We build welding equipment for makers of lighting and power poles. Their welders now turn each pole by hand to join its base flange, which is slow and gives uneven seams.

Please design a robotic cell that welds square base flanges to octagonal poles.

1. We will build 40 cells a year, sold at a middle price.
2. Flanges are 520 to 870 mm square and 25 to 40 mm thick. Poles are 100 to 560 mm across flats, 1.4 to 6 m long and up to 2 t. They arrive tacked, by hall crane, with seams a few millimetres out of place.
3. Weld the whole flange seam in one clamping, with no overhead welding. In the same clamping, reach lengthwise seams up to 1.2 m from the flange.
4. Travel round the pole at up to 12°/s. Its centre of mass may lie up to 50 mm off its axis.
5. Change flange size within two minutes, with no loose parts. The grip must survive loss of air or power, and a badly gripped pole must not be moved.
6. One person must be able to adjust the pole's support by hand, raising 10 kN through 250 mm.
7. Our welder gives 350 A at 30 % duty or 250 A at 60 %. Its current must not damage bearings.
8. The robot carries tools of up to 6 kg, with their centre of mass within 100 mm of the tool face's centre. The face is ISO 9409-1-63-4-M6. The robot's foot takes four M16 screws on a 320 mm square, as on our other stands.
9. We must be able to repair every robot joint from our own drawings and catalogue parts.
10. Keep cables and hoses from hanging loose near moving parts.
11. No unit that we lift into place may exceed 2 t.
12. The cell works indoors among spatter and grinding dust. Our control cabinet (380 V three-phase), welder and wire drum stand apart; shop air is 6 bar. We plan the fence for each site, starting from one panel of yours.

---

**Turn the pole or go round it**

The seam round a 560 mm octagon is about 1.86 m long. With the pole fixed, half of it is overhead. An arm standing 1130 mm from the pole's axis would also need its wrist about 1130 + 280 + 700 = 2110 mm away to weld the far side. So the pole turns and the torch stays near one place. A headstock grips the flange, two carts on rails carry the pole, and the arm stands on its own column. The turning axis is 1300 mm above the floor.

The lengthwise seams set the arm's size. At 1.2 m from the flange, with the torch leaning 45° over the pole, the wrist is 1.21 m out and 0.67 m up from the shoulder, or 1.38 m away. An arm of the 1.4 m class has about 1.2 m there and falls short. I take links of 800 mm and 1000.5 mm with a 175 mm offset, which give 1.82 m from shoulder to wrist.

The column's distance comes from the chuck. An opened jaw sweeps a radius of 775 mm and the shoulder motor's far corner 338 mm, so 1130 mm leaves at least 17 mm whichever way the shoulder turns. That is tight, but more distance would waste reach.

**Gripping a square and keeping hold of it**

Independent jaws would make the operator centre every flange. Air cylinders would let go when the air fails. A scroll moves four jaws together and locks itself: four starts of 16 mm pitch advance the jaws 64 mm a turn, a slope of about 1.2° at 0.5 m radius. The jaws cover flanges of 470 to 900 mm.

An air motor on the back of the chuck, geared 300:1, stalls at 750 Nm on 6 bar. Gears of 40 and 144 teeth, through an idler, bring about 2475 Nm to the scroll after losses. At stall the idler's teeth carry 750 / 0.12 = 6250 N, which bends them to about 6250 / (12 × 6 × 0.32) = 270 MPa, so the idler and the motor's gear are 42CrMo4. With friction near 0.12, each jaw closes with 2475 / (4 × 0.5 × 0.142) = 8.7 kN. One jaw tooth alone then presses the soft scroll with about 180 MPa, well below its yield of about 300 MPa. I assume a grip factor of 0.35 for the serrated, hardened top jaws. Four of them then hold 0.35 × 8.7 × 4 × 0.435 = 5.3 kNm of twist on the largest flange and 3.2 kNm on a 520 mm one. The off-centre pole needs 2000 × 9.81 × 0.05 = 981 Nm. The top jaws are 22 mm high, so they stay below the face of a 25 mm flange.

Sixty-four holes in the scroll gear pass a proximity switch, one for each millimetre of jaw travel. The chuck may turn only when the closing line has 5 bar, the scroll has stood still for a second and the count matches the programmed flange. Pressure alone would also pass a jammed scroll.

**Carrying and driving the chuck**

A shaft in two bearings would make the headstock deep. A four-point slewing ring takes thrust and tilt in 88 mm and brings its own gear. Its 132 teeth, a 20-tooth pinion and a 150:1 planetary reducer give 990:1. At 12°/s the servo runs at 1980 rpm, against its rated 2000. The rated 3000 Nm at the chuck puts 455 Nm on a reducer good for 500. The motor could give more, so its drive must limit it.

The ring needs a flat seat, and a large welded headstock won't stay flat. Instead of milling the whole weldment, I machine a 45 mm seat by itself, then dowel and bolt it on over a bed of filled epoxy. The column top is also faced by itself and bolted down on epoxy.

**Getting 350 A off a turning chuck**

Both duties heat like 194 A continuous (250 × √0.6). A clamp on the pole would wind up its cable, and current through the slewing ring would pit the balls. Two 50 mm² straps bridge the sliding ways of two jaws. Three brushes then run on a copper ring, at 65 A each against a rating of 200 A. Brushes, bus bar and lug are insulated from the frame. The brushes draw out backward once the roof is off.

**Holding up an octagon**

On rollers, a 560 mm octagon would rise and fall by about 23 mm, the difference between its corner and flat radii. An endless chain over free sprockets wraps the flats and travels with the pole. Eight pitches between two clip links come out for poles thinner than 450 mm.

Each cart is sized for 1 t. The chain's worst case is a heavy pole under 450 mm, where the shortened sling leaves the sprockets only 32 to 37° below level. Taking 30° to be safe gives 9.81 / (2 × sin 30°) = 9.8 kN. An upper sprocket pin then takes about 17 kN. Over the 130 mm between cheek centres this bends a 22 mm pin to about 500 MPa, so the pins are 42CrMo4, to be ordered quenched and tempered (yield about 750 MPa). A worm jack lifts the cradle between two 50 mm posts in ball bushes. It needs about 8 Nm at the handwheel, or 62 N at 130 mm radius. The price of that light, self-locking drive is 214 turns for 250 mm.

**An arm we can repair**

A bought arm would save much work, but it fails the repair need. I build six joints from catalogue motors and reducers in our own castings and milled wrist parts. Every servo has a brake.

Stretched out, J2 carries about 9.81 × (30 × 0.4 + 34 × 0.85 + 14 × 1.3 + 3 × 1.9 + 6 × 2.03) = 755 Nm, using estimated link masses. Its 9.55 Nm motor and 121:1 reducer give 920 Nm after losses. J3 needs about 190 of 340 Nm. J5 carries 6 × 9.81 × 0.212 = 12.5 Nm of tool and about 1.5 Nm of wrist, 14 of its 15. J6 sees 5.9 of 7 Nm, and J4 about 14 of 70.

Base, turret and upper arm are ductile iron, which is more than twice as stiff as aluminium in the same section. Elbow and forearm are A356, because their weight hangs far out. All are sand cast: forty sets a year pay for patterns but not for dies. The arm's shaped covers are printed in PA12 for the same reason. At J2 and J3, the reducer's seat and the motor's register are cut in one set-up, because the two shafts run in line.

The column is 320 × 10 mm box. A moment of 1 kNm tilts its top by 0.02 mm per metre, or 0.04 mm at 2 m.

**Cables through the joints**

The harness rises through the column and a hollow J1. Of its free length there, 917 mm lies on the axis, so ±165° twists it by 180° a metre. It passes J2 and J3 in sleeved loops. The torch's hose pack runs inside the forearm and through J6 to a swivel. One coaxial cable would be too stiff at J5, so the current runs in ten 6 mm² leads that slide on each other. A laser tracker follows misplaced seams.

**Building and servicing**

Headstock, track and column are welded from laser-cut plate and sawn box, then anchored. The chuck is assembled on a bench and bolted to the ring. The arm starts with the turret, takes its base from below and is then built outward, each reducer before its motor except at J6. The harness is joined to its panel on the bench and drawn up the column as the panel slides in. The panel later draws out with all plugs on. A step, a stand, one fence panel with bolts for the next, and a gate switch and an enabling switch for the site complete the delivery. The two switches aren't in the model and must be ordered besides its parts.

**Check against the brief**

- **Work range:** met for flanges, with jaws from 470 to 900 mm. The sling covers 60 to 600 mm poles on paper. The second cart reaches within 0.35 m of a 6 m pole's end. Poles under about 1.5 m rest on one cart, so 2 t is missed there: with the cart at its near stop, a 1.4 m pole may weigh about 1.3 t (0.94 / 0.70 × 1 t). Is that enough for you? At 560 mm across, 2 t in that length means walls about 127 mm thick (with 1.43 m round the middle of the wall, 1.43 × 1.4 × 0.127 × 7.85 = 2.0 t). Up to about 2.4 m, the carts can't stand evenly about the pole's middle (they come no nearer the flange than 0.94 and 1.51 m), so the first may carry more than its 1 t. How chuck and carts share 2 t there must be worked out. How steadily an octagon turns in the chain is to be tested.
- **Seams:** reach is met, with 1.38 m needed of 1.82 m. Nothing is welded overhead, as the torch stays about 23° from the pole's top while the flange seam turns past. Torch access over the first cradle is to be tested, and so is the tracker on seams a few millimetres out.
- **Turning:** the drive's 3000 Nm covers 981 Nm of imbalance and about 0.8 kNm of sling friction (0.1 × 62 kN × 11/41 × 0.25 m for each cart). The chain's joints add about 0.4 kNm as they bend 36° onto and off eight sprockets (8 × 2 × 0.1 × 9.8 kN × 4.1 mm × 0.63 / 25.4 mm × 0.25 m). At the 5 bar that releases the chuck, the jaws hold a 520 mm flange with about 2.6 kNm, which leaves 0.4 kNm for starting and stopping. An air motor of 500 Nm would hold it with about 1.8 kNm, which is too little. This is to be tested. At its 6000 Nm peak the drive could overcome the grip on any flange, so its limit follows the flange size: 4.5 Nm for each millimetre of width, up to the 3.3 kNm (500 × 132/20) that the reducer bears. That is 2.3 kNm at 520 mm and 3.3 kNm at 870 mm, where the jaws hold 2.6 and 4.4 kNm at 5 bar. Of the 0.4 kNm left at 520 mm, the drive may thus use only 0.1. So the friction must be measured before release, and the sprockets given needle bearings if it is any higher.
- **Size change:** met if the air motor turns at 7.2 rpm, which its maker must confirm: 175 mm of jaw travel at 2.13 mm/s then takes 82 s of the 120. A change of pole size takes longer, with the cradles to reset and, across 450 mm, chain to add or remove.
- **Grip:** it locks without air or power. The 0.35 grip factor and the release logic are to be tested. That the air motor's gearbox, 110 mm across, bears 750 Nm is to be confirmed with its maker.
- **Hand lift:** met at about 70 N, with roughly 100 kg of cradle on top of the 10 kN, but slow.
- **Weld current:** the brushes have ample rating; that no current passes the bearings is to be tested. The chuck isn't insulated, so the welder's return must not be tied to earth elsewhere.
- **Tool load:** the other joints hold 6 kg with margin. J5 has only 1 Nm of its rated torque left, and the stiffness of the hose pack bent across it can take that, so the full load is to be tested, and a larger J5 reducer fitted if it falls short. Its one-sided wrist has no opposite bearing.
- **Interfaces:** both robot hole patterns and the tool face's centring bore are as asked. A cable tube that reached the torch would fill the bore and stand 18 mm out of the face, and every tool would need an open middle. So J6's tube ends 10 mm below the face, just under the 9 mm deep bore, and the torch's swivel reaches down to it on a 38 mm shank. The servos run on 220 V, so the cabinet needs a transformer.
- **Repair:** met for J1 to J5. J6's reducer, with a 40 mm bore in 90 mm, and its 10 mm thick hollow brake are still to be confirmed with their makers. The close seats of reducers and motors must each be gauged and finished to size.
- **Loose cables:** missed in several places. The sleeved loops at J2 and J3 hang free between their clamps, the tracker's 5 mm lead loops over the wrist, the welding wire's conduit hangs free on its way to the feeder, the chuck's air hoses run unclamped behind it, and the weld return cable hangs from the headstock to the floor. The loops and the conduit need spring retractors, the tracker a coiled lead, and the air hoses and return cable clamps along the headstock. Still to be worked out are the retractors' places and pull over the arm's whole travel, the coil's length for J6's two turns, and the clamps' places with the new lengths of hose and cable.
- **Lifting:** the headstock with its chuck is estimated at 1500 kg, to be weighed.
- **Spatter and dust:** covers, seals and sleeves are to be tested. The hose pack and wrist leads bend to about 21 mm radius at the ends of J4 and J5, tighter than usual, so they are wear parts. Before release, this must be compared with the least radius that their makers allow, and the bends widened where it is too tight.
- **Fence:** met, one panel. The arm must not run until the site's fence is complete and its gate switch tested. Wired to the safety relay in your cabinet, this switch keeps the arc and all seven servo drives off while the gate is open, save for slow teaching and zeroing with the enabling switch in hand. It leaves the jaws their air, which loading needs, but they then move only while their own switch is held. That switch springs back, and each new hold reverses the jaws, so that a trapped hand is soon freed.
- **Price:** not costed; whether forty a year come out at a middle price is still to be worked out.

**To be done next**

The model that follows has none of these yet; all hold up its release.

1. Secure the loose cables and hoses.
2. Agree the weight of short poles, and work out how chuck and carts share it.
3. Measure the friction of the slings and their sprockets.
4. Compare the bends of the hose pack and wrist leads with their makers' least radii.

design.py (build123d, millimetres) builds the pieces and their assembly, and ends with product, the parts list, where each made piece names the folder of its shop programs. Its other words: bodies: what moves as one, the first standing still; joins: how the copies of a body hold; joints: a tree, each at 0 in the pose drawn; stops: copies that meet at the end of a range; couples: gears, screws, belts and cables; cables: drawn only; order: each copy with the way it comes from, and how far; show: about six seconds of the product at work; stands: false if it is held, hung or bolted down; mounted: what a wall, door or bench holds; carries: the load of its use; yearly: how many are made in a year; spec: the ratings, loads, sizes and flows of such a product; drives: what moves each axis; tools: tool points with their payload; harnesses: wires and cables with their ends, holds and runs, cut to length. Part 1 of 6:

FILE: design.py
"""Robotic pole-flange welding cell: headstock with scroll chuck, track with two support carts, six-axis welding arm on a column."""
import functools
import math
from bisect import bisect
from collections import defaultdict
from contextlib import contextmanager
from dataclasses import dataclass
from itertools import accumulate

from build123d import *


# ---------------------------------------------------------------- standards, materials and finishes
PITCH = {3: 0.5, 4: 0.7, 5: 0.8, 6: 1, 8: 1.25, 10: 1.5, 12: 1.75, 16: 2, 20: 2.5}
CLEARANCE = {3: 3.4, 4: 4.5, 5: 5.5, 6: 6.6, 8: 9, 10: 11, 12: 13.5, 16: 18, 20: 22}
HEAD = {3: 5.5, 4: 7, 5: 8.5, 6: 10, 8: 13, 10: 16, 12: 18, 16: 24}
COUNTERBORE = {3: 6.5, 4: 8, 5: 9.5, 6: 11, 8: 15, 10: 18, 12: 20, 16: 26}
HEX_KEY = {3: 2.5, 4: 3, 5: 4, 6: 5, 8: 6, 10: 8, 12: 10, 16: 14}
KEY = {8: (3, 1.2), 14: (5, 2), 19: (6, 2.5), 20: (6, 2.5), 22: (8, 3), 55: (16, 4)}  # DIN 6885: width, height above the shaft

S235, S355, C45, CRMO, DC01 = "mild steel S235", "structural steel S355", "steel C45", "alloy steel 42CrMo4", "steel DC01"
IRON, A356, AL6061, PA12 = "ductile iron", "aluminium A356", "aluminium 6061-T6", "PA12"
GREY, LIGHT, CREAM, ORANGE, YELLOW = "#a9adb0 paint", "#c9cac8 paint", "#dcd9c8 paint", "#f2a20c paint", "#f0c41e paint"
TEAL, DARK_GREEN, BLACK, BLUE, RUST, SCALE = "#4f9a98 paint", "#27332f paint", "#1b1b1d paint", "#1c2f78 paint", "#6e5b4e paint", "#5f574f paint"
BLACKENED, BRIGHT = "blackened steel", "steel"

X, Y, Z = Vector(1, 0, 0), Vector(0, 1, 0), Vector(0, 0, 1)
UP, DOWN = (Align.CENTER, Align.CENTER, Align.MIN), (Align.CENTER, Align.CENTER, Align.MAX)
STANDING = (Align.CENTER, Align.MIN)
CUT = Mode.SUBTRACT


# ---------------------------------------------------------------- places and patterns
def at(origin=(0, 0, 0), z=Z, x=None):
    """A frame at origin whose z axis points along z."""
    return Plane(origin, x_dir=x or (Y if abs(z.X) > 0.9 else X), z_dir=z).location


def top(z):
    return Pos(0, 0, z)


def under(z=0):
    return at((0, 0, z), -Z)


def left(y, x=0, z=0):
    """A face of a link that looks along +y; right, ahead and behind likewise."""
    return at((x, y, z), Y)


def right(y, x=0, z=0):
    return at((x, y, z), -Y)


def ahead(x, y=0, z=0):
    return at((x, y, z), X)


def behind(x, y=0, z=0):
    return at((x, y, z), -X, -Y)


def point(frame, *xyz):
    return [round(v, 3) for v in (frame * Pos(*xyz)).position]


def way_of(frame, way=Z):
    return [round(v, 6) for v in (frame * Pos(way)).position - frame.position]


def polar(r, angle):
    return r * math.cos(math.radians(angle)), r * math.sin(math.radians(angle))


def circle(d, count, start=0):
    return [polar(d / 2, start + 360 * k / count) for k in range(count)]


def grid(xs, ys):
    return [(x, y) for x in xs for y in ys]


def both(v):
    return -v, v


def corners(w, h):
    return grid(both(w / 2), both(h / 2))


CENTRE = [(0, 0)]


# ---------------------------------------------------------------- features
@dataclass
class Holes:
    """Like holes that enter a face (its z points out of the metal)."""
    face: Location
    points: list
    d: float
    depth: float
    kind: str = "drill"  # drill, ream or tap
    blind: bool = False
    screw: int = 0
    sunk: float = 0  # depth of the counterbore

    @property
    def core(self):
        return round(self.d - PITCH[self.d] + 0.01, 1)

    @property
    def core_depth(self):
        return self.depth + 3 * PITCH[self.d]

    def places(self, sunk=0):
        return [self.face * Pos(x, y, -sunk) for x, y in self.points]


def clear(m, face, points, depth, sunk=0):
    return Holes(face, points, CLEARANCE[m], depth, screw=m, sunk=sunk)


def tapped(m, face, points, depth, blind=True):
    return Holes(face, points, m, depth, "tap", blind, m)


def reamed(d, face, points, depth, blind=False):
    return Holes(face, points, d, depth, "ream", blind)


def drill(*patterns):
    for holes in patterns:
        with Locations(*holes.places()):
            Cylinder(holes.d / 2, holes.depth, align=DOWN, mode=CUT)
            if holes.sunk:
                Cylinder(COUNTERBORE[holes.screw] / 2, holes.sunk, align=DOWN, mode=CUT)
            if holes.kind == "tap" and holes.blind:
                Cylinder(holes.core / 2, holes.core_depth, align=DOWN, mode=CUT)


def threads(*patterns):
    return [{"male": False, "d": h.d, "pitch": PITCH[h.d], "from": point(p, 0, 0, 0), "to": point(p, 0, 0, -h.depth)} for h in patterns if h.kind == "tap" for p in h.places()]


def thread(d, pitch, z0, z1, male=True):
    return [{"male": male, "d": d, "pitch": pitch, "from": [0, 0, z0], "to": [0, 0, z1]}]


def block(x0, x1, y0, y1, z0, z1, mode=Mode.ADD):
    with Locations(((x0 + x1) / 2, (y0 + y1) / 2, (z0 + z1) / 2)):
        Box(x1 - x0, y1 - y0, z1 - z0, mode=mode)


def rod(d, z0, z1, frame=Pos(), mode=Mode.ADD):
    with Locations(frame * top(z0)):
        Cylinder(d / 2, z1 - z0, align=UP, mode=mode)


def key(d, z0, z1, mode=Mode.ADD):
    """The parallel key of a shaft of diameter d, or with CUT its way in the hub."""
    width, height = KEY[d]
    block(0, d / 2 + height + (0.3 if mode == CUT else 0), -width / 2, width / 2, z0, z1, mode)


@dataclass
class Round:
    """A turned shape from z = 0 up: (diameter, z where it ends) outside and inside; sharp corners are chamfered by edge."""
    outer: list
    inner: list = ()
    edge: float = 0.5

    @property
    def length(self):
        return self.outer[-1][1]

    def side(self, steps, out):
        """(r, z) along the outside (out = 1) or the bore (-1)."""
        line, z0, e = [], 0, self.edge
        for k, (d, z1) in enumerate(steps):
            r = d / 2
            free = [bool(e and d) and (j in (-1, len(steps)) or out * (d - steps[j][0]) > 2 * e) for j in (k - 1, k + 1)]
            line += [(r - out * e, z0), (r, z0 + e)] if free[0] else [(r, z0)]
            line += [(r, z1 - e), (r - out * e, z1)] if free[1] else [(r, z1)]
            z0 = z1
        return line

    def sketch(self):
        with BuildSketch(Plane.XZ) as half:
            Polygon(*self.side(self.outer, 1), *self.side(self.inner or [(0, self.length)], -1)[::-1], align=None)
        return half.sketch


@dataclass
class Tube:
    """A length of box section along z, with its ends mitred across w."""
    w: float
    h: float
    wall: float
    length: float
    mitres: tuple = (0, 0)

    def make(self):
        with BuildPart() as part:
            with BuildSketch(Plane.XY.offset(-self.w)):
                RectangleRounded(self.w, self.h, 2 * self.wall)
                RectangleRounded(self.w - 2 * self.wall, self.h - 2 * self.wall, self.wall, mode=CUT)
            extrude(amount=self.length + 2 * self.w)
            for z, mitre, keep in zip((0, self.length), self.mitres, (Keep.TOP, Keep.BOTTOM)):
                split(bisect_by=Plane((0, 0, z), z_dir=(-math.tan(math.radians(mitre)), 0, 1)), keep=keep)
        return part.part


@dataclass
class Gear:
    """Involute spur teeth, 20 degrees, with a tooth on +x."""
    module: float
    teeth: int
    backlash: float

    @property
    def pitch_r(self):
        return self.module * self.teeth / 2

    @property
    def tip_d(self):
        return self.module * (self.teeth + 2)

    def root_point(self, slope):
        """Radius and angle of a point that the hob's round tip leaves in the root."""
        nose, deep, pressure = 0.3 * self.module, 0.95 * self.module, math.radians(20)
        eye = math.pi * self.module / 4 + self.backlash / 2 - deep * math.tan(pressure) - nose / math.cos(pressure)
        rolled = deep / math.tan(math.radians(slope))
        across, out = rolled + polar(nose, slope)[0], self.pitch_r - deep - polar(nose, slope)[1]
        return math.hypot(across, out), 180 / self.teeth - math.degrees(math.atan2(across, out) - (rolled - eye) / self.pitch_r)

    @property
    def base_r(self):
        return self.pitch_r * math.cos(math.radians(20))

    def half_tooth(self, r, backlash):
        """Half the angle that a tooth takes at radius r."""
        roll = lambda r: math.degrees(math.tan(math.acos(self.base_r / r)) - math.acos(self.base_r / r))
        return 90 / self.teeth - math.degrees(backlash / 2 / self.pitch_r) + roll(self.pitch_r) - roll(r)

    def all_round(self, tooth):
        """The face that one tooth and its gap bound when they are patterned."""
        with BuildSketch() as wheel:
            make_face([edge.rotate(Axis.Z, 360 * k / self.teeth) for k in range(self.teeth) for edge in tooth])
        return wheel.sketch

    def laser_sketch(self, inside=False):
        """Teeth with an arc for each flank; inside: the opening of a ring gear, with a gap on +x."""
        root, tip = (self.pitch_r + self.module * k for k in ((-1, 1.25) if inside else (-1.25, 1)))
        flank = [(r, self.half_tooth(r, -self.backlash if inside else self.backlash)) for r in (max(self.pitch_r - self.module, 1.005 * self.base_r), self.pitch_r, tip)]
        (foot, spread), pitch = flank[0], 360 / self.teeth
        with BuildLine(mode=Mode.PRIVATE) as tooth:
            rising, falling = (ThreePointArc(*[polar(r, side * angle) for r, angle in flank]) for side in both(1))
            Line(rising @ 1, falling @ 1)
            gap = polar(foot, spread), polar(root, spread), polar(root, pitch - spread), polar(foot, pitch - spread)
            Line(*gap[1:3]) if inside else FilletPolyline(*gap, radius=1)
        return self.all_round(tooth.edges())

    def sketch(self):
        root, tip, half = self.pitch_r - 1.25 * self.module, self.tip_d / 2, lambda r: self.half_tooth(r, self.backlash)
        fillet_line = [self.root_point(slope) for slope in (90, 68, 48, 32, 20)]
        foot = fillet_line[-1][0]
        flank = [fillet_line[-1], *((r, half(r)) for r in (foot + (tip - foot) * f for f in (0.1, 0.3, 0.6, 1)))]
        with BuildLine(mode=Mode.PRIVATE) as tooth:
            for side, curve in grid(both(1), (fillet_line, flank)):
                Spline(*[polar(r, side * angle) for r, angle in curve])
            ThreePointArc(polar(tip, -half(tip)), (tip, 0), polar(tip, half(tip)))
            Line(polar(root, fillet_line[0][1]), polar(root, 360 / self.teeth - fillet_line[0][1]))
        return self.all_round(tooth.edges())


def hull(a, ra, b, rb):
    """The outline round two circles, as of a belt or its guard."""
    heading = math.degrees(math.atan2(b[1] - a[1], b[0] - a[0]))
    spread = math.degrees(math.acos((ra - rb) / math.dist(a, b)))
    on = lambda c, r, angle: Vector(c) + Vector(polar(r, heading + angle))
    with BuildSketch() as shape:
        with BuildLine():
            ThreePointArc(on(a, ra, spread), on(a, ra, 180), on(a, ra, -spread))
            Line(on(a, ra, -spread), on(b, rb, -spread))
            ThreePointArc(on(b, rb, -spread), on(b, rb, 0), on(b, rb, spread))
            Line(on(b, rb, spread), on(a, ra, spread))
        make_face()
    return shape.sketch


def folded(line, t, r):
    """The section of sheet t thick that is folded to the right with inner radius r; line is its outside."""
    points = [Vector(p) for p in line]
    normals = [(b - a).normalized().cross(Z) for a, b in zip(points, points[1:])]
    inside = [p + (m + n) * (t / (1 + m.dot(n))) for p, m, n in zip(points, normals[:1] + normals, normals + normals[-1:])]
    with BuildSketch() as shape:
        with BuildLine():
            FilletPolyline(*points, radius=r + t)
            FilletPolyline(*inside, radius=r)
            Line(points[0], inside[0])
            Line(points[-1], inside[-1])
        make_face()
    return shape.sketch


def plate(w, h, t, *holes, r=0, bores=()):
    """A rectangular plate about the origin, from z = 0 to t; bores: (diameter, x, y)."""
    with BuildPart() as part:
        with BuildSketch():
            RectangleRounded(w, h, r) if r else Rectangle(w, h)
            for d, x, y in bores:
                with Locations((x, y)):
                    Circle(d / 2, mode=CUT)
        extrude(amount=t)
        drill(*holes)
    return part.part


def turned(shape, *holes):
    with BuildPart() as part:
        revolve(shape.sketch(), Axis.Z)
        drill(*holes)
    return part.part


def sleeve(d, bore, length, *holes):
    return turned(Round([(d, length)], [(bore, length)], 0), *holes)


# ---------------------------------------------------------------- the parts list and the order of assembly
PIECES, PLACES, BODIES = {}, defaultdict(list), defaultdict(list, frame=[])
JOINS, JOINTS, COUPLES, STOPS, DRIVES, MOUNTED, ORDER, HARNESSES, CABLES, TOOLS, SHOW, CARRIES = ([] for _ in range(12))
BENCHES = [ORDER]


def made(name, material, finish, **more):
    PIECES[name] = {"folder": name.lower().replace(" ", "_"), "material": material, "finish": finish, **more}
    return functools.cache


def bought(name, sold_as, finish=None, grams=None, **more):
    PIECES[name] = {k: v for k, v in {"bought": sold_as, "finish": finish, "grams": grams, **more}.items() if v}
    return functools.cache


def place(name, body, *places, **joins):
    """Copies of a piece on a body. joins: weld="Plate-1" joins each to that copy, a list one to one, a tuple each to all."""
    names = [f"{name}-{len(PLACES[name]) + k + 1}" for k in range(len(places))]
    PLACES[name] += places
    BODIES[body] += names
    for how, others in joins.items():
        pairs = zip(names, others) if isinstance(others, list) else grid(names, others if isinstance(others, tuple) else [others])
        JOINS.extend([a, b, how] for a, b in pairs)
    return names


def step(names, way=Z, travel=400, **how):
    BENCHES[-1].append({"put": list(names), **(how or ({"from": list(way), "travel": travel} if BENCHES[-1] else {}))})
    return names


def put(name, body, *places, way=Z, travel=400, **joins):
    return step(place(name, body, *places, **joins), way, travel)


def bring(name, way=Z, travel=600, **how):
    """What stands on the last bench comes in as one."""
    steps = BENCHES.pop()
    BENCHES[-1].append({"group": name, "steps": steps})
    step(["@" + name], way, travel, **how)


@contextmanager
def aside(name, way=Z, travel=600, **how):
    """What is put inside is built on a bench of its own, and then comes in as one."""
    BENCHES.append([])
    yield
    bring(name, way, travel, **how)


def screws(length, body, frames, holes, kind="Screw", lift=0, room=5, then=None):
    """A screw in each of the holes of a piece that stands at frames; then: how it goes on, once out of its hole."""
    name = f"{kind} M{holes.screw}x{length}"
    standard = {"Screw": "ISO4762", "Button screw": "ISO7380", "Set screw": "ISO4026", "Bolt": "ISO4017"}[kind]
    bought(name, f"{standard} M{holes.screw}x{length}", "zinc steel" if kind in ("Bolt", "Button screw") else BLACKENED)
    places = [f * p for f in (frames if isinstance(frames, list) else [frames]) for p in holes.places(holes.sunk - lift)]
    names, travel = place(name, body, *places), length + holes.sunk + room
    if not then:
        return step(names, way_of(places[0]), travel)
    for copy, where, spot in zip(names, places, holes.points):
        step([copy], path=[way_of(where, Z * travel), way_of(where, then(*spot))])


def joint(name, on, frame, span=None, kind="hinge", moves=None, **more):
    """A joint along the z axis of frame; the body that it moves has its name unless another is given."""
    JOINTS.append({"name": name, "type": kind, "on": on, "moves": moves or name, "at": point(frame, 0, 0, 0), "axis": way_of(frame), **({"range": list(span)} if span else {}), **more})


def couple(follows, drive, between, ratio=None, **more):
    COUPLES.append({"follows": follows, "drive": drive, "between": between, **({"ratio": ratio} if ratio else {}), **more})


def copies(name, piece):
    return [where * piece for where in PLACES[name]]


# ---------------------------------------------------------------- standard parts
# Socket screws are class 12.9; those in the arm, the chuck and the cradles are set with threadlocker
def hexagon(across, z0, z1, mode=Mode.ADD):
    with BuildSketch(Plane.XY.offset(z0)) as flats:
        RegularPolygon(across / 2, 6, major_radius=False)
    extrude(flats.sketch, z1 - z0, mode=mode)


def make_screw(m, length):
    with BuildPart() as part:
        rod(HEAD[m], 0, m)
        chamfer(part.edges().sort_by(Axis.Z)[-1], m / 12)
        rod(m, -length, 0)
        hexagon(HEX_KEY[m], 0.45 * m, m, CUT)
    return part.part


def make_button_screw(m, length):
    with BuildPart() as part:
        Cone(0.9 * m, 0.5 * m, 0.55 * m, align=UP)
        rod(m, -length, 0)
        hexagon(0.63 * m, 0.15 * m, m, CUT)
    return part.part


def make_bolt(m, length):
    with BuildPart() as part:
        rod(m, -length, 0)
        hexagon(HEAD[m], 0, 0.64 * m)
    return part.part


def make_set_screw(m, length):
    with BuildPart() as part:
        rod(m, -length, 0)
        hexagon(m / 2, -m / 2, 0, CUT)
    return part.part


WASHER_T = 2


@bought("Washer M8", "large washer ISO 7093 M8", "zinc steel", 6)
def make_washer_m8():
    return sleeve(24, 8.4, WASHER_T)


WASHER = {5: (10, 5.3, 1), 12: (24, 13, 2.5)}


@bought("Washer M5", "ISO7089 M5")
def make_washer_m5():
    return sleeve(*WASHER[5])


@bought("Washer M12", "ISO7089 M12")
def make_washer_m12():
    return sleeve(*WASHER[12])


def washered(length, body, frame, holes):
    """A washer and a screw in each of the holes."""
    put(f"Washer M{holes.screw}", body, *[frame * hole for hole in holes.places()], way=way_of(frame * holes.face), travel=20)
    screws(length, body, frame, holes, lift=WASHER[holes.screw][2])


DOWEL = {6: 16, 12: 36, 20: 65}  # diameter: length


@bought("Dowel 6", "ISO2338 6x16")
def make_dowel_6():
    return turned(Round([(6, DOWEL[6])]))


@bought("Dowel 12", "ISO2338 12x36")
def make_dowel_12():
    return turned(Round([(12, DOWEL[12])], edge=1))


@bought("Dowel 20", "ISO2338 20x65")
def make_dowel_20():
    return turned(Round([(20, DOWEL[20])], edge=2))


def dowels(body, frame, holes, deep, seat):
    """A dowel pressed so deep into each of the holes of the copy seat."""
    put(f"Dowel {holes.d}", body, *[frame * hole for hole in holes.places(deep)], way=way_of(frame * holes.face), travel=deep + 10, press=seat)


BEARINGS = {"6204": (20, 28.6, 47, 14), "6807": (35, 38.8, 47, 7), "6809": (45, 49.2, 58, 7)}  # bore, inner ring, outside, width


def make_bearing_inner(number):
    bore, ring, _, width = BEARINGS[number]
    return sleeve(ring, bore, width)


def make_bearing_outer(number):
    _, ring, outside, width = BEARINGS[number]
    return sleeve(outside, ring + 0.6, width)


def bearing(number, inner_body, outer_body, where, way, seat):
    for ring in ("inner", "outer"):
        bought(f"Bearing {number} {ring}", f"BEARING {number}")
    return step(place(f"Bearing {number} inner", inner_body, where) + place(f"Bearing {number} outer", outer_body, where, press=seat), way, 60)


# ---------------------------------------------------------------- AC servos: flange on z = 0, shaft up, sockets toward +x
@dataclass
class Servo:
    frame: int
    rating: str
    pilot: tuple  # diameter, height
    bolts: tuple  # thread, circle
    flange: float
    lengths: tuple  # stator, brake, encoder
    shaft: tuple  # diameter, length
    socket: tuple  # diameter, height
    grams: tuple  # stator, rotor, brake, encoder

    @property
    def holes(self):
        return clear(self.bolts[0], under(-self.flange), circle(self.bolts[1], 4, 45), self.flange)

    def seat(self, face, depth, blind=True):
        return tapped(self.bolts[0], face, circle(self.bolts[1], 4, 45), depth, blind)

    @property
    def power(self):
        return self.frame / 2 + self.socket[1], 0, 0.7 * self.socket[0] - self.lengths[0] - self.lengths[1]

    @property
    def signal(self):
        return 0.4 * self.frame + self.socket[1], 0, self.lengths[2] / 2 - sum(self.lengths)

    def outline(self):
        with BuildSketch() as shape:
            Rectangle(self.frame, self.frame)
            Rectangle(*[self.bolts[1] - HEAD[self.bolts[0]] - 3] * 2, rotation=45, mode=Mode.INTERSECT)
        return shape.sketch


SERVO = {130: Servo(130, "2 kW 9.55 Nm at 2000 rpm, 4000 rpm at most,", (110, 5), (8, 145), 14, (135, 50, 40), (22, 55), (26, 14), (6200, 2100, 1400, 300)),
         80: Servo(80, "1 kW 3.18 Nm", (70, 3), (6, 90), 8, (88, 30, 22), (19, 35), (15, 8), (2000, 700, 600, 120)),
         60: Servo(60, "400 W 1.27 Nm", (50, 3), (5, 70), 7, (70, 28, 22), (14, 30), (15, 8), (950, 320, 400, 90)),
         40: Servo(40, "100 W 0.32 Nm", (30, 2.5), (4, 46), 5, (52, 26, 18), (8, 19), (11, 5), (340, 110, 190, 50))}


def make_servo_stator(servo):
    with BuildPart() as part:
        extrude(servo.outline(), -servo.lengths[0])
        with BuildSketch():
            RectangleRounded(servo.frame, servo.frame, servo.frame / 12)
        extrude(amount=-servo.flange)
        rod(servo.pilot[0], 0, servo.pilot[1])
        rod(servo.frame / 2 + 1, -servo.lengths[0], -servo.flange, mode=CUT)
        rod(servo.shaft[0] + 0.1, -servo.flange, servo.pilot[1], mode=CUT)
        drill(servo.holes)
    return part.part


def make_servo_rotor(servo):
    d, length = servo.shaft
    with BuildPart() as part:
        rod(d, -servo.lengths[0] - servo.lengths[1] - 6, length)
        rod(servo.frame / 2, 0.2 - servo.lengths[0], -servo.flange - 0.2)
        key(d, 0.4 * length, length - 1)
    return part.part


def make_servo_brake(servo):
    back = -servo.lengths[0] - servo.lengths[1]
    with BuildPart() as part:
        extrude(top(back) * servo.outline(), servo.lengths[1])
        rod(servo.socket[0], -servo.socket[1] - 4, 0, at(servo.power, X))
        rod(servo.shaft[0] + 0.1, back, 0, mode=CUT)
    return part.part


def make_servo_encoder(servo):
    front = -servo.lengths[0] - servo.lengths[1]
    with BuildPart() as part:
        rod(0.8 * servo.frame, -sum(servo.lengths), front)
        fillet(part.edges().sort_by(Axis.Z)[0], servo.frame / 30)
        rod(servo.socket[0], -servo.socket[1] - 4, 0, at(servo.signal, X))
        rod(servo.shaft[0] + 1, front - 7, front, mode=CUT)
    return part.part


def servo(size, body, rotor, where, travel=300, turn=0):
    """A servo with its brake and encoder, and the hinge of its rotor."""
    motor, names = SERVO[size], []
    for part, finish, grams in zip(("stator", "rotor", "brake", "encoder"), (BLACK, BRIGHT, "aluminium", "black plastic"), motor.grams):
        bought(f"Servo {size} {part}", f"AC servo motor {size} frame 220 V {motor.rating} with 24 V brake and 17-bit absolute encoder", finish, grams)
        names += place(f"Servo {size} {part}", *((rotor, where * Rot(0, 0, turn)) if part == "rotor" else (body, where)))
    joint(rotor, body, where)
    return step(names, way_of(where, -Z), travel)


# ---------------------------------------------------------------- what holds cables, and the words of a harness
CLAMP_T = 2


def clamp_holes(d):
    return clear(5, top(CLAMP_T), grid(both(d / 2 + 8), [0]), CLAMP_T)


def clamp_seat(d, face, depth):
    return tapped(5, face, clamp_holes(d).points, depth, False)


def make_cable_clamp(d):
    with BuildPart() as part:
        with BuildSketch(Plane.XZ):
            Rectangle(d + 28, CLAMP_T, align=STANDING)
            for across, mode in ((d + 2 * CLAMP_T, Mode.ADD), (d, CUT)):
                Rectangle(across, d / 2, align=STANDING, mode=mode)
                with Locations((0, d / 2)):
                    Circle(across / 2, mode=mode)
        extrude(amount=8, both=True)
        split(bisect_by=Plane.XY)
        drill(clamp_holes(d))
    return part.part


def clamp(d, body, where, room=40, then=None):
    """A saddle screwed down over a bundle that runs along the y of where; gives the harness's hold."""
    bought(f"Cable clamp {d}", f"rubber-lined saddle cable clamp {d} mm", "zinc steel")
    name, = step(place(f"Cable clamp {d}", body, where), path=[way_of(where, way) for way in (Z * room, then) if way is not None])
    screws(8, body, where, clamp_holes(d), room=room, then=None if then is None else lambda x, y: then)
    return {"by": name, "at": point(where, 0, 0, d / 2), "along": way_of(where, Y), "after": name}


def end(on, by, frame, spot=(0, 0, 0), out=Z, **more):
    return {**({"on": on} if on else {}), "by": by, "at": point(frame, *spot), "out": way_of(frame, out), **more}


def motor_ends(axis, parts, where, size, power, signal):
    return {f"{axis} power": end(parts[2], power, where, SERVO[size].power, X), f"{axis} encoder": end(parts[3], signal, where, SERVO[size].signal, X)}


def cable(kind, d, a, b, cores, first=1, pins=range(1, 99)):
    """cores: (net, colour, amps), on the pins of a from first on, and on these pins of b."""
    return {"kind": kind, "d": d, "from": a, "to": b, "cores": [[net, str(first + k), str(pins[k]), colour, amps] for k, (net, colour, amps) in enumerate(cores)]}


def motor_cores(axis, amps):
    phases = [(f"{axis}_{phase}", colour, amps) for phase, colour in zip("UVW", ("brown", "black", "grey"))]
    return phases + [("PE", "green-yellow", 0), (f"{axis}_BRAKE", "red", 0.5), ("0V", "blue", 0.5)]


def encoder_nets(axis):
    return ["+5V", "GND", f"{axis}_A", f"{axis}_B", "VBAT", "GND", "SCREEN"]


def encoder_cable(axis, source, first=1):
    cores = [(net, colour, 0.1) for net, colour in zip(encoder_nets(axis), ("red", "black", "blue", "violet", "orange", "white", "grey"))]
    mm2, d = (0.08, 3.5) if axis in ("J5", "J6") else (0.14, 4.5)
    return cable(f"6x{mm2} screened twisted-pair robot cable with drain wire", d, source, f"{axis} encoder", cores, first)


# ================================================================ HEADSTOCK
AXIS_Z = 1300
HEAD_W, BASE_BACK, BASE_FRONT, HEAD_BACK = 1130, -630, 265, -590
PAD, SIDE_PAD, PAD_T = (160, 300), (160, 230), 15
BASE_RAIL = Tube(100, 150, 6, BASE_FRONT - BASE_BACK)
BASE_TIE = Tube(100, 150, 6, HEAD_W - 2 * BASE_RAIL.w)
BASE_T, FRONT_T, SIDE_T, BACK_T, GUSSET_T, COVER_T = 25, 20, 15, 10, 20, 3
BASE_TOP = PAD_T + BASE_RAIL.h + BASE_T
SIDE_Y, GUSSET_Y = 560, 510
EAVE, RIDGE = (HEAD_BACK, 975), (-45, 1590)  # ends of the sloping back
SHOULDER = [(565, 375), (455, 485)]  # the front plate's cut corner, from the axis
GUARD_R, GUARD_T, GUARD_W, GUARD_LEG, HOOD_W = 565, 3, 170, 270, 90
RING_GEAR, PINION_GEAR = Gear(6, 132, 0.2), Gear(6, 20, 0.2)
PINION_AT = (0, -RING_GEAR.pitch_r - PINION_GEAR.pitch_r)
BRUSH_R, BRUSH_ANGLES, SLEEVE_HOLE, SLEEVE_SCREWS = 458, (-30, -10, 10), 48, grid(both(31), [0])
BRUSHES = [Rot(0, 0, a) * Pos(BRUSH_R, 0) for a in BRUSH_ANGLES]
BUS_R, BUS_STUD_ANGLES = 380, (-52, -12)
LUG, LUG_AT, LUG_STUDS, CLAMP_Y = (40, 112, 20), (509, 725), (6, -36), 548
RETURN_STUDS = [*((LUG_AT[0] + y, LUG_AT[1] - AXIS_Z) for y in LUG_STUDS), *(polar(BUS_R, a) for a in BUS_STUD_ANGLES)]
ZERO_AT = (-362, 0)
PULSE_R, PULSE_D, PULSE_ANGLE, SWITCH_HOLE = 522, 20, -60, 25  # the holes by which the scroll's travel is counted, and the place of their switch
SEAT_T, SEAT_D, SEAT_BORE, RING_H, RING_BORE, SPIGOT_H = 45, 654, 520, 88, 555, 3
CHUCK_BACK_T, SCROLL_GEAR_T, SCROLL_T, SCROLL_PLAY, FACE_T = 23, 13, 23, 0.2, 23
HUB_T = SCROLL_GEAR_T + SCROLL_T + 2 * SCROLL_PLAY
BACK_X, HUB_X, FACE_X = accumulate((SEAT_T + RING_H - SPIGOT_H, CHUCK_BACK_T, HUB_T))


def on_axis(x):
    """The frame of the turning axis: its x is the product's y, its y is up."""
    return at((x, 0, AXIS_Z), X)


PAD_HOLES = clear(20, top(PAD_T), grid([0], both(115)), PAD_T)
SIDE_PAD_HOLES = clear(20, top(PAD_T), grid(both(50), [80]), PAD_T)


@made("Foot pad", S235, GREY)
def make_foot_pad():
    return plate(*PAD, PAD_T, PAD_HOLES, r=5)


@made("Side pad", S235, GREY)
def make_side_pad():  # both anchors stand outside the frame, where drill and wrench reach them
    return plate(*SIDE_PAD, PAD_T, SIDE_PAD_HOLES, r=5)


def anchor(holes):
    m = holes.screw
    with BuildPart() as part:
        rod(holes.d - 0.1, -holes.depth, 0)
        rod(m, 0, 1.4 * m)
        rod(1.85 * m, 0, 0.15 * m)
        hexagon(1.5 * m, 0.15 * m, 0.95 * m)
    return part.part


@bought("Floor anchor", "chemical floor anchor M20 with nut and washer", "zinc steel", 200)
def make_floor_anchor():
    return anchor(PAD_HOLES)


def anchors(pads, name="Floor anchor", foot="Foot pad", holes=PAD_HOLES):
    """Two anchors in each of the feet put last."""
    names = [f"{foot}-{len(PLACES[foot]) - k}" for k in range(len(pads))][::-1]
    put(name, "frame", *[pad * hole for hole in holes.places() for pad in pads], travel=40, glue=names * 2)


@made("Base rail", S235, GREY)
def make_base_rail():
    return BASE_RAIL.make()


@made("Base tie", S235, GREY)
def make_base_tie():
    return BASE_TIE.make()


BASE_MIDDLE, ENTRY_CLAMP = (BASE_BACK + BASE_FRONT) / 2, (-500, -250)  # where the cabinet's cables come in
BASE_SLOT, BASE_SLOT_AT = (70, 25), (145, 475)
EARTH_STUD, RING_T = (-400, -470), 1.5
BASE_PLATE_HOLES = [clamp_seat(20, Pos(ENTRY_CLAMP[0] - BASE_MIDDLE, ENTRY_CLAMP[1], BASE_T) * Rot(0, 0, 90), BASE_T), tapped(6, Pos(-BASE_MIDDLE, 0, BASE_T), [EARTH_STUD], BASE_T, False)]
LOCK_WASHER = {4: (8, 4.3, 0.5), 6: (11, 6.4, 0.7), 8: (15, 8.4, 0.8)}


@bought("Lock washer M8", "serrated lock washer DIN 6798 A8.4", "zinc steel")
def make_lock_washer_m8():
    return sleeve(*LOCK_WASHER[8])


@bought("Lock washer M6", "serrated lock washer DIN 6798 A6.4", "zinc steel")
def make_lock_washer_m6():
    return sleeve(*LOCK_WASHER[6])


@bought("Lock washer M4", "serrated lock washer DIN 6798 A4.3", "zinc steel")
def make_lock_washer_m4():
    return sleeve(*LOCK_WASHER[4])


def earth_screw(m, length, where, body="frame"):
    """A screw and lock washer over the ring lug of an earth wire or a weld strap."""
    put(f"Lock washer M{m}", body, where * top(RING_T - LOCK_WASHER[m][2]), way=way_of(where), travel=20)
    return screws(length, body, where, clear(m, top(RING_T), CENTRE, RING_T))[0]


@made("Base plate", S235, GREY)
def make_base_plate():
    with BuildPart() as part:
        with BuildSketch():
            RectangleRounded(BASE_RAIL.length, HEAD_W, 5)
            with Locations((-100, 0)):
                RectangleRounded(380, 900, 40, mode=CUT)
            with Locations(*grid([BASE_SLOT_AT[0] - BASE_MIDDLE], both(BASE_SLOT_AT[1]))):
                SlotOverall(*BASE_SLOT, mode=CUT)
        extrude(amount=BASE_T)
        drill(*BASE_PLATE_HOLES)
    return part.part


GEARBOX_BOLTS = circle(215, 4, 45)
GUARD_BOLTS = [polar(GUARD_R - 18, a) for a in (0, 45, 90, 135, 180)] + grid(both(GUARD_R - 18), [30 - GUARD_LEG])
PINION_GUARD_SCREWS = grid(both(110), [0])
BOLT_RING, BOLT_COUNT = 600, 16  # the slewing ring's inner bolts; those of its seat stand between them
INNER_BOLTS = circle(BOLT_RING, BOLT_COUNT)
SEAT_BOLTS, SEAT_DOWELS = clear(16, under(), circle(BOLT_RING, BOLT_COUNT, 180 / BOLT_COUNT), FRONT_T), reamed(12, under(), circle(BOLT_RING, 2, 90 + 90 / BOLT_COUNT), FRONT_T)
SLEEVE_TAPS = [tapped(5, brush * top(FRONT_T), SLEEVE_SCREWS, FRONT_T, False) for brush in BRUSHES]
STUD_HOLES = Holes(top(FRONT_T), RETURN_STUDS, 18, FRONT_T)
FRONT_HOLES = [STUD_HOLES, Holes(top(FRONT_T), [(-80, -580)], 16, FRONT_T), Holes(top(FRONT_T), [ZERO_AT], 12.5, FRONT_T), tapped(6, top(FRONT_T), GUARD_BOLTS, FRONT_T, False),
               *(tapped(m, Pos(*PINION_AT, FRONT_T), points, FRONT_T, False) for m, points in ((12, GEARBOX_BOLTS), (6, PINION_GUARD_SCREWS))), SEAT_BOLTS, SEAT_DOWELS, *SLEEVE_TAPS]


@made("Front plate", S235, GREY)
def make_front_plate():
    side = [(HEAD_W / 2, BASE_TOP - AXIS_Z), *SHOULDER]
    with BuildPart() as part:
        with BuildSketch():
            Polygon(*side, *[(-x, y) for x, y in side[::-1]], align=None)
            Circle(GUARD_R - GUARD_T)
            Circle(SEAT_BORE / 2 - 5, mode=CUT)
            with Locations(PINION_AT):
                Circle(85.5, mode=CUT)  # play round the gearbox's pilot sets the backlash
            with Locations(*BRUSHES):
                Circle(SLEEVE_HOLE / 2, mode=CUT)
            with Locations(polar(PULSE_R, PULSE_ANGLE)):
                Circle(SWITCH_HOLE / 2, mode=CUT)
        extrude(amount=FRONT_T)
        drill(*FRONT_HOLES)
    return part.part


SLOPE = Vector(RIDGE) - Vector(EAVE)
ROOF_L, ROOF_SCREWS = 800, (-340, 0, 340)
ROOF_AT = at(Vector(EAVE) + SLOPE / 2, Z.cross(SLOPE).normalized(), SLOPE.normalized())  # in the side plate
BOX_X, BOX_Z, BOX_W, BOX_D, BOX_FRONT_H, BOX_BACK_H = -197, 908, 256, 210, 132, 182
BOX_BOLTS = grid(both(90), (40, 155))
VALVE_AT, FILTER_AT, TIE_AT, GROMMET_AT = (-350, 520), (-345, 375), (-385, 665), (-535, 430)
VALVE_BOLTS, FILTER_BOLTS = grid(both(48), [0]), grid([0], (30, 46))
SIDE_HOLES = [tapped(6, top(SIDE_T / 2) * ROOF_AT, grid(ROOF_SCREWS, [0]), 14)]
NEAR_SIDE_HOLES = SIDE_HOLES + [tapped(6, Pos(*xz, SIDE_T), points, SIDE_T, False) for xz, points in (((BOX_X, BOX_Z), BOX_BOLTS), (VALVE_AT, VALVE_BOLTS), (FILTER_AT, FILTER_BOLTS))]
NEAR_SIDE_HOLES += [clamp_seat(14, Pos(*TIE_AT, SIDE_T), SIDE_T)]
GROMMET_D = 60


def side_plate(holes, grommet):
    with BuildPart() as part:
        with BuildSketch():
            Polygon((HEAD_BACK, BASE_TOP), (-FRONT_T, BASE_TOP), (-FRONT_T, RIDGE[1]), RIDGE, EAVE, align=None)
            with Locations((-56, 1520)):
                Circle(18, mode=CUT)  # for a crane hook
            if grommet:
                with Locations(GROMMET_AT):
                    Circle(GROMMET_D / 2, mode=CUT)
        extrude(amount=SIDE_T)
        drill(*holes)
    return part.part


@made("Near side plate", S235, GREY)
def make_near_side_plate():
    return side_plate(NEAR_SIDE_HOLES, True)


@made("Far side plate", S235, GREY)
def make_far_side_plate():
    return side_plate(SIDE_HOLES, False)


BACK_H, HATCH, HATCH_UP = EAVE[1] - BASE_TOP - 5, (760, 560), 70
HATCH_SCREWS = grid((-395, 0, 395), both(295)) + grid(both(395), [0])
ENTRY_AT = (ENTRY_CLAMP[1], -352)
BACK_HOLES = tapped(6, Pos(0, HATCH_UP, BACK_T), HATCH_SCREWS, BACK_T, False)
SERVICE_HOLES = clear(6, under(), HATCH_SCREWS, COVER_T)
ROOF_HOLES = clear(6, top(COVER_T), grid(ROOF_SCREWS, both(SIDE_Y - SIDE_T / 2)), COVER_T)


@made("Back plate", S235, GREY)
def make_back_plate():
    with BuildPart() as part:
        with BuildSketch():
            Rectangle(2 * (SIDE_Y - SIDE_T), BACK_H)
            with Locations((0, HATCH_UP)):
                RectangleRounded(*HATCH, 40, mode=CUT)
            with Locations(ENTRY_AT):
                Circle(GROMMET_D / 2, mode=CUT)
        extrude(amount=BACK_T)
        drill(BACK_HOLES)
    return part.part


@made("Service cover", DC01, GREY)
def make_service_cover():
    return plate(HATCH[0] + 60, HATCH[1] + 60, COVER_T, SERVICE_HOLES, r=15)


@made("Roof", DC01, GREY)
def make_roof():
    return plate(ROOF_L, 2 * SIDE_Y + 6, COVER_T, ROOF_HOLES, r=3)


@made("Gusset", S235, GREY)
def make_gusset():
    with BuildPart() as part:
        with BuildSketch():
            Polygon((0, 0), (255, 0), (255, 98), (85, 290), (0, 290), align=None)
        extrude(amount=GUSSET_T)
    return part.part


OUTER_BOLTS = circle(724, 12, 15)
SEAT_H, SPIGOT_PLAY = SEAT_T + SPIGOT_H, 0.1
SEAT_HOLES = [tapped(16, top(SEAT_T), INNER_BOLTS, 28), tapped(16, under(), SEAT_BOLTS.points, 28), reamed(12, under(), SEAT_DOWELS.points, 22, True)]
SEAT_JIG_HOLES = clear(6, top(SEAT_H), circle((SEAT_BORE + RING_BORE) / 2, 4, 45), SEAT_H)


@made("Ring seat", S235, GREY)
def make_ring_seat():  # machined by itself, then dowelled and bolted to the welded headstock on a bed of steel-filled epoxy, which keeps it flat
    return turned(Round([(SEAT_D, SEAT_T), (RING_BORE - SPIGOT_PLAY, SEAT_H)], [(SEAT_BORE, SEAT_H)], 0), *SEAT_HOLES, SEAT_JIG_HOLES)


STAY_T, STAY_FINGER = 8, (33, 48)


@made("Union stay", S235, GREY)
def make_union_stay():  # reaches round the air motor's path and keeps the rotary union from turning
    near, far = STAY_FINGER
    with BuildPart() as part:
        with BuildSketch() as shape:
            Polygon((8, -near), (-125, -near), (-125, -350), (-FRONT_T, -350), (-FRONT_T, -280), (-70, -280), (-70, -far - 20), (8, -far), align=None)
            fillet(shape.vertices().filter_by_position(Axis.X, -125, -70), 10)
        extrude(amount=STAY_T)
    return part.part


SWITCH_X, SWITCH_BRACKET_W, SWITCH_BRACKET_T = 106, 30, 4
SWITCH_LINE = [(-28, 0), (-28, SWITCH_X), (15, SWITCH_X)]
SWITCH_BRACKET_HOLE = Holes(at((0, SWITCH_X, SWITCH_BRACKET_W / 2), Y), CENTRE, 12.5, SWITCH_BRACKET_T)


@made("Switch bracket", S235, GREY)
def make_switch_bracket():  # holds the scroll's switch 2 mm behind the scroll gear
    with BuildPart() as part:
        extrude(folded(SWITCH_LINE, SWITCH_BRACKET_T, SWITCH_BRACKET_T), SWITCH_BRACKET_W, Z)
        drill(SWITCH_BRACKET_HOLE)
    return part.part


INSULATOR_T = 3
LUG_TAPS = tapped(12, at((-LUG[0] / 2, 0, LUG[2] / 2), -X), grid(LUG_STUDS, [0]), 24)


@made("Earth lug", "brass C360", "nickel")
def make_earth_lug():
    return plate(*LUG, LUG_TAPS)


@bought("Earth clamp", "welding earth clamp 500 A, spring clip", "zinc steel", 600)
def make_earth_clamp():
    with BuildPart() as part:
        with BuildSketch(Plane.XZ):
            half = [(-25, LUG[2] / 2), (-25, 16), (10, 27), (45, 16), (134, 22), (134, 12), (50, 4)]
            Polygon((4, LUG[2] / 2), *half, *[(x, -y) for x, y in half[::-1]], (4, -LUG[2] / 2), align=None)
        extrude(amount=14, both=True)
        rod(16, -17, 17, at((25, 0, 0), Y))
    return part.part


HEAD_PADS = [Pos(x, 0) * Rot(0, 0, a) * Pos(0, (HEAD_W + SIDE_PAD[1]) / 2 - BASE_RAIL.w) for x, a in grid((BASE_BACK + 85, 92), (180, 0))]
MOUNTED += (pads := put("Side pad", "frame", *HEAD_PADS))
tube_z = PAD_T + BASE_RAIL.h / 2
rails = put("Base rail", "frame", *[at((BASE_BACK, y, tube_z), X) for y in both((HEAD_W - BASE_RAIL.w) / 2)])
JOINS += [[pad, rail, "weld"] for pad, rail in zip(pads, rails * 2)]  # all frames are MAG welded
put("Base tie", "frame", *[at((x, BASE_TIE.length / 2, tube_z), -Y) for x in (BASE_BACK + 180, 20)], weld=tuple(rails))
put("Base plate", "frame", Pos(BASE_MIDDLE, 0, BASE_TOP - BASE_T), weld=tuple(rails))
FRONT = on_axis(-FRONT_T)
NEAR_WALL = at((0, -SIDE_Y, 0), -Y)
BACK_WALL = at((HEAD_BACK, 0, BASE_TOP + BACK_H / 2), X)
put("Front plate", "frame", FRONT, weld="Base plate-1")
put("Near side plate", "frame", NEAR_WALL * top(-SIDE_T), way=-Y, weld=("Base plate-1", "Front plate-1"))
put("Far side plate", "frame", at((0, SIDE_Y, 0), -Y), way=Y, weld=("Base plate-1", "Front plate-1"))
put("Back plate", "frame", BACK_WALL, way=-X, weld=("Base plate-1", "Near side plate-1", "Far side plate-1"))
put("Gusset", "frame", *[at((0, y + GUSSET_T / 2, BASE_TOP), -Y) for y in both(GUSSET_Y)], way=X, weld=("Base plate-1", "Front plate-1"))
put("Union stay", "frame", top(AXIS_Z - STAY_T / 2), way=-X, weld="Front plate-1")
PULSE_AT = on_axis(0) * Rot(0, 0, PULSE_ANGLE) * Pos(PULSE_R, 0)
put("Switch bracket", "frame", PULSE_AT * at((-SWITCH_BRACKET_W / 2, 0, 0), X), way=X, weld="Front plate-1")
anchors(HEAD_PADS, foot="Side pad", holes=SIDE_PAD_HOLES)
with aside("ring seat", X):
    put("Ring seat", "frame", on_axis(0))
    dowels("frame", on_axis(0), SEAT_HOLES[2], 20, "Ring seat-1")
screws(45, "frame", FRONT, SEAT_BOLTS)
earth_screw(6, 12, Pos(*EARTH_STUD, BASE_TOP))

# ---------------------------------------------------------------- weld return
# From the work through two jaws and their straps, the bare and bolted faces of the chuck's plates, contact ring, brushes, pigtails, bus bar and brass studs to the lug.
# Brushes, bus bar and lug are insulated from the frame, so the slewing ring's balls offer the current no way back to the welder.
# The holders pass through the front plate: with the roof off, a cap and a lug are unscrewed, and brush and spring draw out backward on the pigtail.
CONTACT_T, BUS_W, BUS_T = 5, 36, 5
INSULATOR = Round([(40, INSULATOR_T), (STUD_HOLES.d - 0.2, INSULATOR_T + FRONT_T / 2 - 0.5)], [(12.5, INSULATOR_T + FRONT_T / 2 - 0.5)])
SLEEVE_FLANGE, HOLDER_NECK, HOLDER_BACK, BRUSH_L, BRUSH_GAP = 8, 38, -32, 45, 4
SLEEVE_L, BRUSH_X = SLEEVE_FLANGE + FRONT_T + INSULATOR_T, BACK_X - CONTACT_T - BRUSH_L
HOLDER_L = BRUSH_X + BRUSH_L - BRUSH_GAP - HOLDER_BACK
HOLDER_SLEEVE = Round([(78, SLEEVE_FLANGE), (SLEEVE_HOLE - 0.4, SLEEVE_L)], [(HOLDER_NECK + 0.1, SLEEVE_L)])
SLEEVE_HOLES = clear(5, under(), SLEEVE_SCREWS, SLEEVE_FLANGE)
HOLDER = Round([(HOLDER_NECK, INSULATOR_T - HOLDER_BACK), (40, HOLDER_L)], [(20.2, HOLDER_L)], 0)
BRUSH_CAP_T, PIGTAIL_SLOT, PIGTAIL_LAG = 2, 11, 12  # each lug lies so many degrees before its brush
HOLDER_TAPS = tapped(4, under(), grid([0], both(14.5)), 10)
BRUSH_CAP_HOLES = clear(4, under(), HOLDER_TAPS.points, BRUSH_CAP_T)
STUD_L, STUD_IN, NUT_T, SPRING_WASHER = 80, 20, 10.8, (29, 13, 3)
PIGTAIL_ANGLES = [a - PIGTAIL_LAG for a in BRUSH_ANGLES]
BUS_LINE = [*RETURN_STUDS[:len(LUG_STUDS)], *(polar(BUS_R, a) for a in sorted([*BUS_STUD_ANGLES, *PIGTAIL_ANGLES]))]
BUS_HOLES = clear(12, under(), [(x, -y) for x, y in RETURN_STUDS], BUS_T)
BUS_TAPS = tapped(6, under(), [polar(BUS_R, -a) for a in PIGTAIL_ANGLES], BUS_T, False)
# 0.2 N/mm: 11.7 N or 37 kPa on a new brush, 8.7 N or 28 kPa after 15 mm of wear
SPRING = {"wire": 1.2, "outer": 18, "active_coils": 22, "free_length": 170, "fitted_length": BRUSH_X - HOLDER_BACK}


@made("Insulating bush", "phenolic laminate", "brown plastic")
def make_insulating_bush():
    return turned(INSULATOR)


@made("Bus bar", "copper", "copper")
def make_bus_bar():
    with BuildPart() as part:
        for a, b in zip(BUS_LINE, BUS_LINE[1:]):
            extrude(hull(a, BUS_W / 2, b, BUS_W / 2), BUS_T, Z)
        drill(BUS_HOLES, BUS_TAPS)
    return part.part


@made("Holder sleeve", "phenolic laminate", "brown plastic")
def make_holder_sleeve():
    return turned(HOLDER_SLEEVE, SLEEVE_HOLES)


@made("Brush holder", "brass C360", "brass")
def make_brush_holder():
    return turned(HOLDER, HOLDER_TAPS)


@made("Brush cap", DC01, "zinc steel")
def make_brush_cap():  # the spring's seat; its slot goes over the pigtail
    with BuildPart() as part:
        with BuildSketch():
            Circle(HOLDER_NECK / 2)
            with Locations((HOLDER_NECK / 2, 0)):
                SlotCenterToCenter(HOLDER_NECK, PIGTAIL_SLOT, mode=CUT)
        extrude(amount=BRUSH_CAP_T)
        drill(BRUSH_CAP_HOLES)
    return part.part


@bought("Brass stud", "brass stud bolt DIN 976 M12x80", "brass", 65, material="brass", threads=thread(12, PITCH[12], 0, -STUD_L))
def make_brass_stud():
    with BuildPart() as part:
        rod(12, -STUD_L, 0)
    return part.part


@bought("Brass nut", "brass nut DIN 934 M12", "brass", 17, material="brass", threads=thread(12, PITCH[12], 0, NUT_T, False))
def make_brass_nut():
    with BuildPart() as part:
        hexagon(HEAD[12], 0, NUT_T)
        rod(12, 0, NUT_T, mode=CUT)
    return part.part


@bought("Spring washer", "conical spring washer DIN 6796 M12", "zinc steel", 12)
def make_spring_washer():  # drawn flat, as it lies when tight
    return sleeve(*SPRING_WASHER)


@made("Brush spring", "spring steel", BRIGHT)
def make_brush_spring():
    return sleeve(SPRING["outer"], SPRING["outer"] - 2 * SPRING["wire"], SPRING["fitted_length"])


@bought("Brush", "copper-graphite earthing brush 20 x 45, 200 A, with the pigtail in its rear face", "copper", 70)
def make_brush():
    return turned(Round([(20, BRUSH_L)]))


studs = [Pos(x, y) for x, y in RETURN_STUDS]
HOLDERS = [on_axis(0) * brush for brush in BRUSHES]
STUD_STACK = list(accumulate((INSULATOR_T, WASHER[12][2], NUT_T, BUS_T, SPRING_WASHER[2])))  # one nut holds the stud; the bus bar is clamped between it and a second, with no plastic in between
BUS_BAR = FRONT * top(-STUD_STACK[3])
behind_plate = lambda depth: [FRONT * stud * under(-depth) for stud in studs]
for k, holder in enumerate(HOLDERS, 1):
    flange = holder * top(INSULATOR_T - SLEEVE_L)
    with aside(f"holder {k}", -X, 200):
        put("Holder sleeve", "frame", flange)
        put("Brush holder", "frame", holder * top(HOLDER_BACK), way=X, travel=60, glue=f"Holder sleeve-{k}")
    washered(20, "frame", flange, SLEEVE_HOLES)
put("Insulating bush", "frame", *[on_axis(0) * stud * under(INSULATOR_T) for stud in studs], way=X)
put("Insulating bush", "frame", *[FRONT * stud * top(-INSULATOR_T) for stud in studs], way=-X, travel=60)
put("Earth lug", "frame", Pos(INSULATOR_T + LUG[0] / 2, LUG_AT[0], LUG_AT[1] - LUG[2] / 2), way=X)
put("Brass stud", "frame", *[on_axis(INSULATOR_T + STUD_IN) * stud for stud in studs], way=-X, travel=60)
for name, x in zip(("Washer M12", "Brass nut"), STUD_STACK):
    put(name, "frame", *[on_axis(x) * stud for stud in studs[len(LUG_STUDS):]], way=X, travel=60)
    put(name, "frame", *behind_plate(x), way=-X, travel=60)
put("Bus bar", "frame", BUS_BAR, way=-X, travel=60)
put("Spring washer", "frame", *behind_plate(STUD_STACK[3]), way=-X, travel=60)
put("Brass nut", "frame", *behind_plate(STUD_STACK[4]), way=-X, travel=60)
EARTH_CLAMP = Pos(INSULATOR_T + LUG[0], CLAMP_Y, LUG_AT[1])
put("Earth clamp", "frame", EARTH_CLAMP, way=X, clamp="Earth lug-1")

def load_brushes():
    """Brushes, springs and caps go into the holders from behind; each pigtail runs through its spring to the bus bar, with slack for the wear."""
    caps = [holder * top(HOLDER_BACK - BRUSH_CAP_T) for holder in HOLDERS]
    brushes = put("Brush", "frame", *[holder * top(BRUSH_X) for holder in HOLDERS], way=-X, travel=200)
    put("Brush spring", "frame", *[holder * top(HOLDER_BACK) for holder in HOLDERS], way=-X, travel=150)
    put("Brush cap", "frame", *caps, way=-X, travel=70)
    screws(10, "frame", caps, BRUSH_CAP_HOLES)
    toward = (Vector(BRUSH_R, 0) - Vector(polar(BUS_R, -PIGTAIL_LAG))).normalized()
    for k, (brush, holder, hole) in enumerate(zip(brushes, HOLDERS, BUS_TAPS.places()), 1):
        screw = earth_screw(6, 12, BUS_BAR * hole)
        lug = {"on": screw, "by": "ring M6", "at": point(BUS_BAR * hole, 0, 0, 0), "out": way_of(holder, toward), "row": list(-X)}
        HARNESSES.append({"name": f"Pigtail {k}", "after": screw, "ends": {"brush": end(brush, "lead", holder, (0, 0, BRUSH_X), -Z), "bar": lug},
                          "runs": [["brush", 280, point(holder, 0, 0, HOLDER_BACK - 10), point(holder, *(toward * -35 - Z * 85)), "bar"]],
                          "wires": [["WELD_RETURN", "brush.1", "bar.1", "16 mm2 silicone black", 65]]})


# ---------------------------------------------------------------- slewing ring and its drive
SLEWING_RING = "four-point ball slewing ring bearing 660, external gear module 6 x 132, lip seals"
RING_STEP, RING_BOSS, TOOTH_W = 10, 770, 60
RING_BOLTS = clear(16, top(RING_H - RING_STEP), INNER_BOLTS, RING_H - RING_STEP, 21)
RING_TAPS, ZERO_DOG = tapped(16, top(RING_H), OUTER_BOLTS, 32), tapped(8, under(RING_STEP), [ZERO_AT], 18)


@bought("Slewing inner ring", SLEWING_RING, BLACKENED, 56000)
def make_slewing_inner_ring():
    return turned(Round([(650, 28), (670, 52), (650, RING_H - RING_STEP)], [(RING_BORE, RING_H - RING_STEP)], 0), RING_BOLTS)


@bought("Slewing gear ring", SLEWING_RING, BLACKENED, 84000, threads=threads(RING_TAPS, ZERO_DOG))
def make_slewing_gear_ring():
    with BuildPart() as part:
        extrude(top(RING_STEP) * RING_GEAR.sketch(), TOOTH_W)
        rod(RING_BOSS, RING_STEP, RING_H)
        rod(650.2, 0, RING_H, mode=CUT)
        rod(671, 27.9, 52.1, mode=CUT)
        drill(RING_TAPS, ZERO_DOG)
    return part.part


GEARBOX = "three-stage planetary reducer 150:1, 500 Nm"
GEARBOX_L, GEARBOX_FLANGE, GEARBOX_NOSE, GEARBOX_SHAFT, GEARBOX_COLLAR = 170, 16, 20, 55, 65
PINION_X, PINION_HUB, PINION_SEAT = SEAT_T + RING_STEP, 32, 75
SHAFT_START = PINION_X - PINION_HUB
SHAFT_END = SHAFT_START + PINION_SEAT - 1
PINION = Round([(90, PINION_HUB), (PINION_GEAR.tip_d, PINION_HUB + TOOTH_W)], [(GEARBOX_SHAFT, PINION_SEAT), (70, PINION_HUB + TOOTH_W)], 1)
GEARBOX_HOLES = clear(12, top(GEARBOX_FLANGE), GEARBOX_BOLTS, GEARBOX_FLANGE)
GEARBOX_TAPS = SERVO[130].seat(under(-GEARBOX_L), 20)
GEARBOX_END = tapped(12, top(SHAFT_END), CENTRE, 28)


@bought("Gearbox case", GEARBOX, BLACK, 17000, threads=threads(GEARBOX_TAPS))
def make_gearbox_case():
    with BuildPart() as part:
        with BuildSketch():
            RectangleRounded(190, 190, 18)
        extrude(amount=GEARBOX_FLANGE)
        rod(170, -GEARBOX_L, 0)
        rod(100, 0, GEARBOX_NOSE)
        rod(GEARBOX_COLLAR + 0.1, 0, GEARBOX_NOSE, mode=CUT)
        rod(SERVO[130].pilot[0], -GEARBOX_L, 0, mode=CUT)
        drill(GEARBOX_HOLES, GEARBOX_TAPS)
    return part.part


@bought("Gearbox output", GEARBOX, BRIGHT, 7000, threads=threads(GEARBOX_END))
def make_gearbox_output():
    with BuildPart() as part:
        rod(109, -100, -0.1)
        rod(30.1, -100, -90, mode=CUT)
        rod(36.1, -94.1, -87.9, mode=CUT)
        rod(GEARBOX_COLLAR, -1, SHAFT_START)
        rod(GEARBOX_SHAFT, SHAFT_START, SHAFT_END)
        key(GEARBOX_SHAFT, SHAFT_START + 2, SHAFT_END - 2)  # 118 MPa on its flank at the peak torque
        drill(GEARBOX_END)
    return part.part


@bought("Gearbox input", GEARBOX, BRIGHT, 900)
def make_gearbox_input():
    with BuildPart() as part:
        rod(50, 8 - GEARBOX_L, -100.5)
        rod(30, -100.5, -94)
        rod(36, -94, -88)
        rod(SERVO[130].shaft[0], -GEARBOX_L, 57 - GEARBOX_L, mode=CUT)
        key(SERVO[130].shaft[0], -GEARBOX_L, 57 - GEARBOX_L, CUT)
    return part.part


@made("Pinion", CRMO, BRIGHT)
def make_pinion():
    with BuildPart() as part:
        revolve(PINION.sketch(), Axis.Z)
        extrude(PINION_GEAR.sketch(), PINION.length, mode=Mode.INTERSECT)
        key(GEARBOX_SHAFT, 0, PINION.length, CUT)
    return part.part


END_WASHER_T = 8
END_WASHER_HOLE = clear(12, top(END_WASHER_T), CENTRE, END_WASHER_T)


@made("End washer", S235, "zinc steel")
def make_end_washer():
    with BuildPart() as part:
        rod(68, 0, END_WASHER_T)
        drill(END_WASHER_HOLE)
    return part.part


PINION_GUARD_Z, PINION_GUARD_T, PINION_GUARD_GAP, GUARD_SLEEVE = PINION_X - 9, 4, 5, (8.5, 6.4, 10)
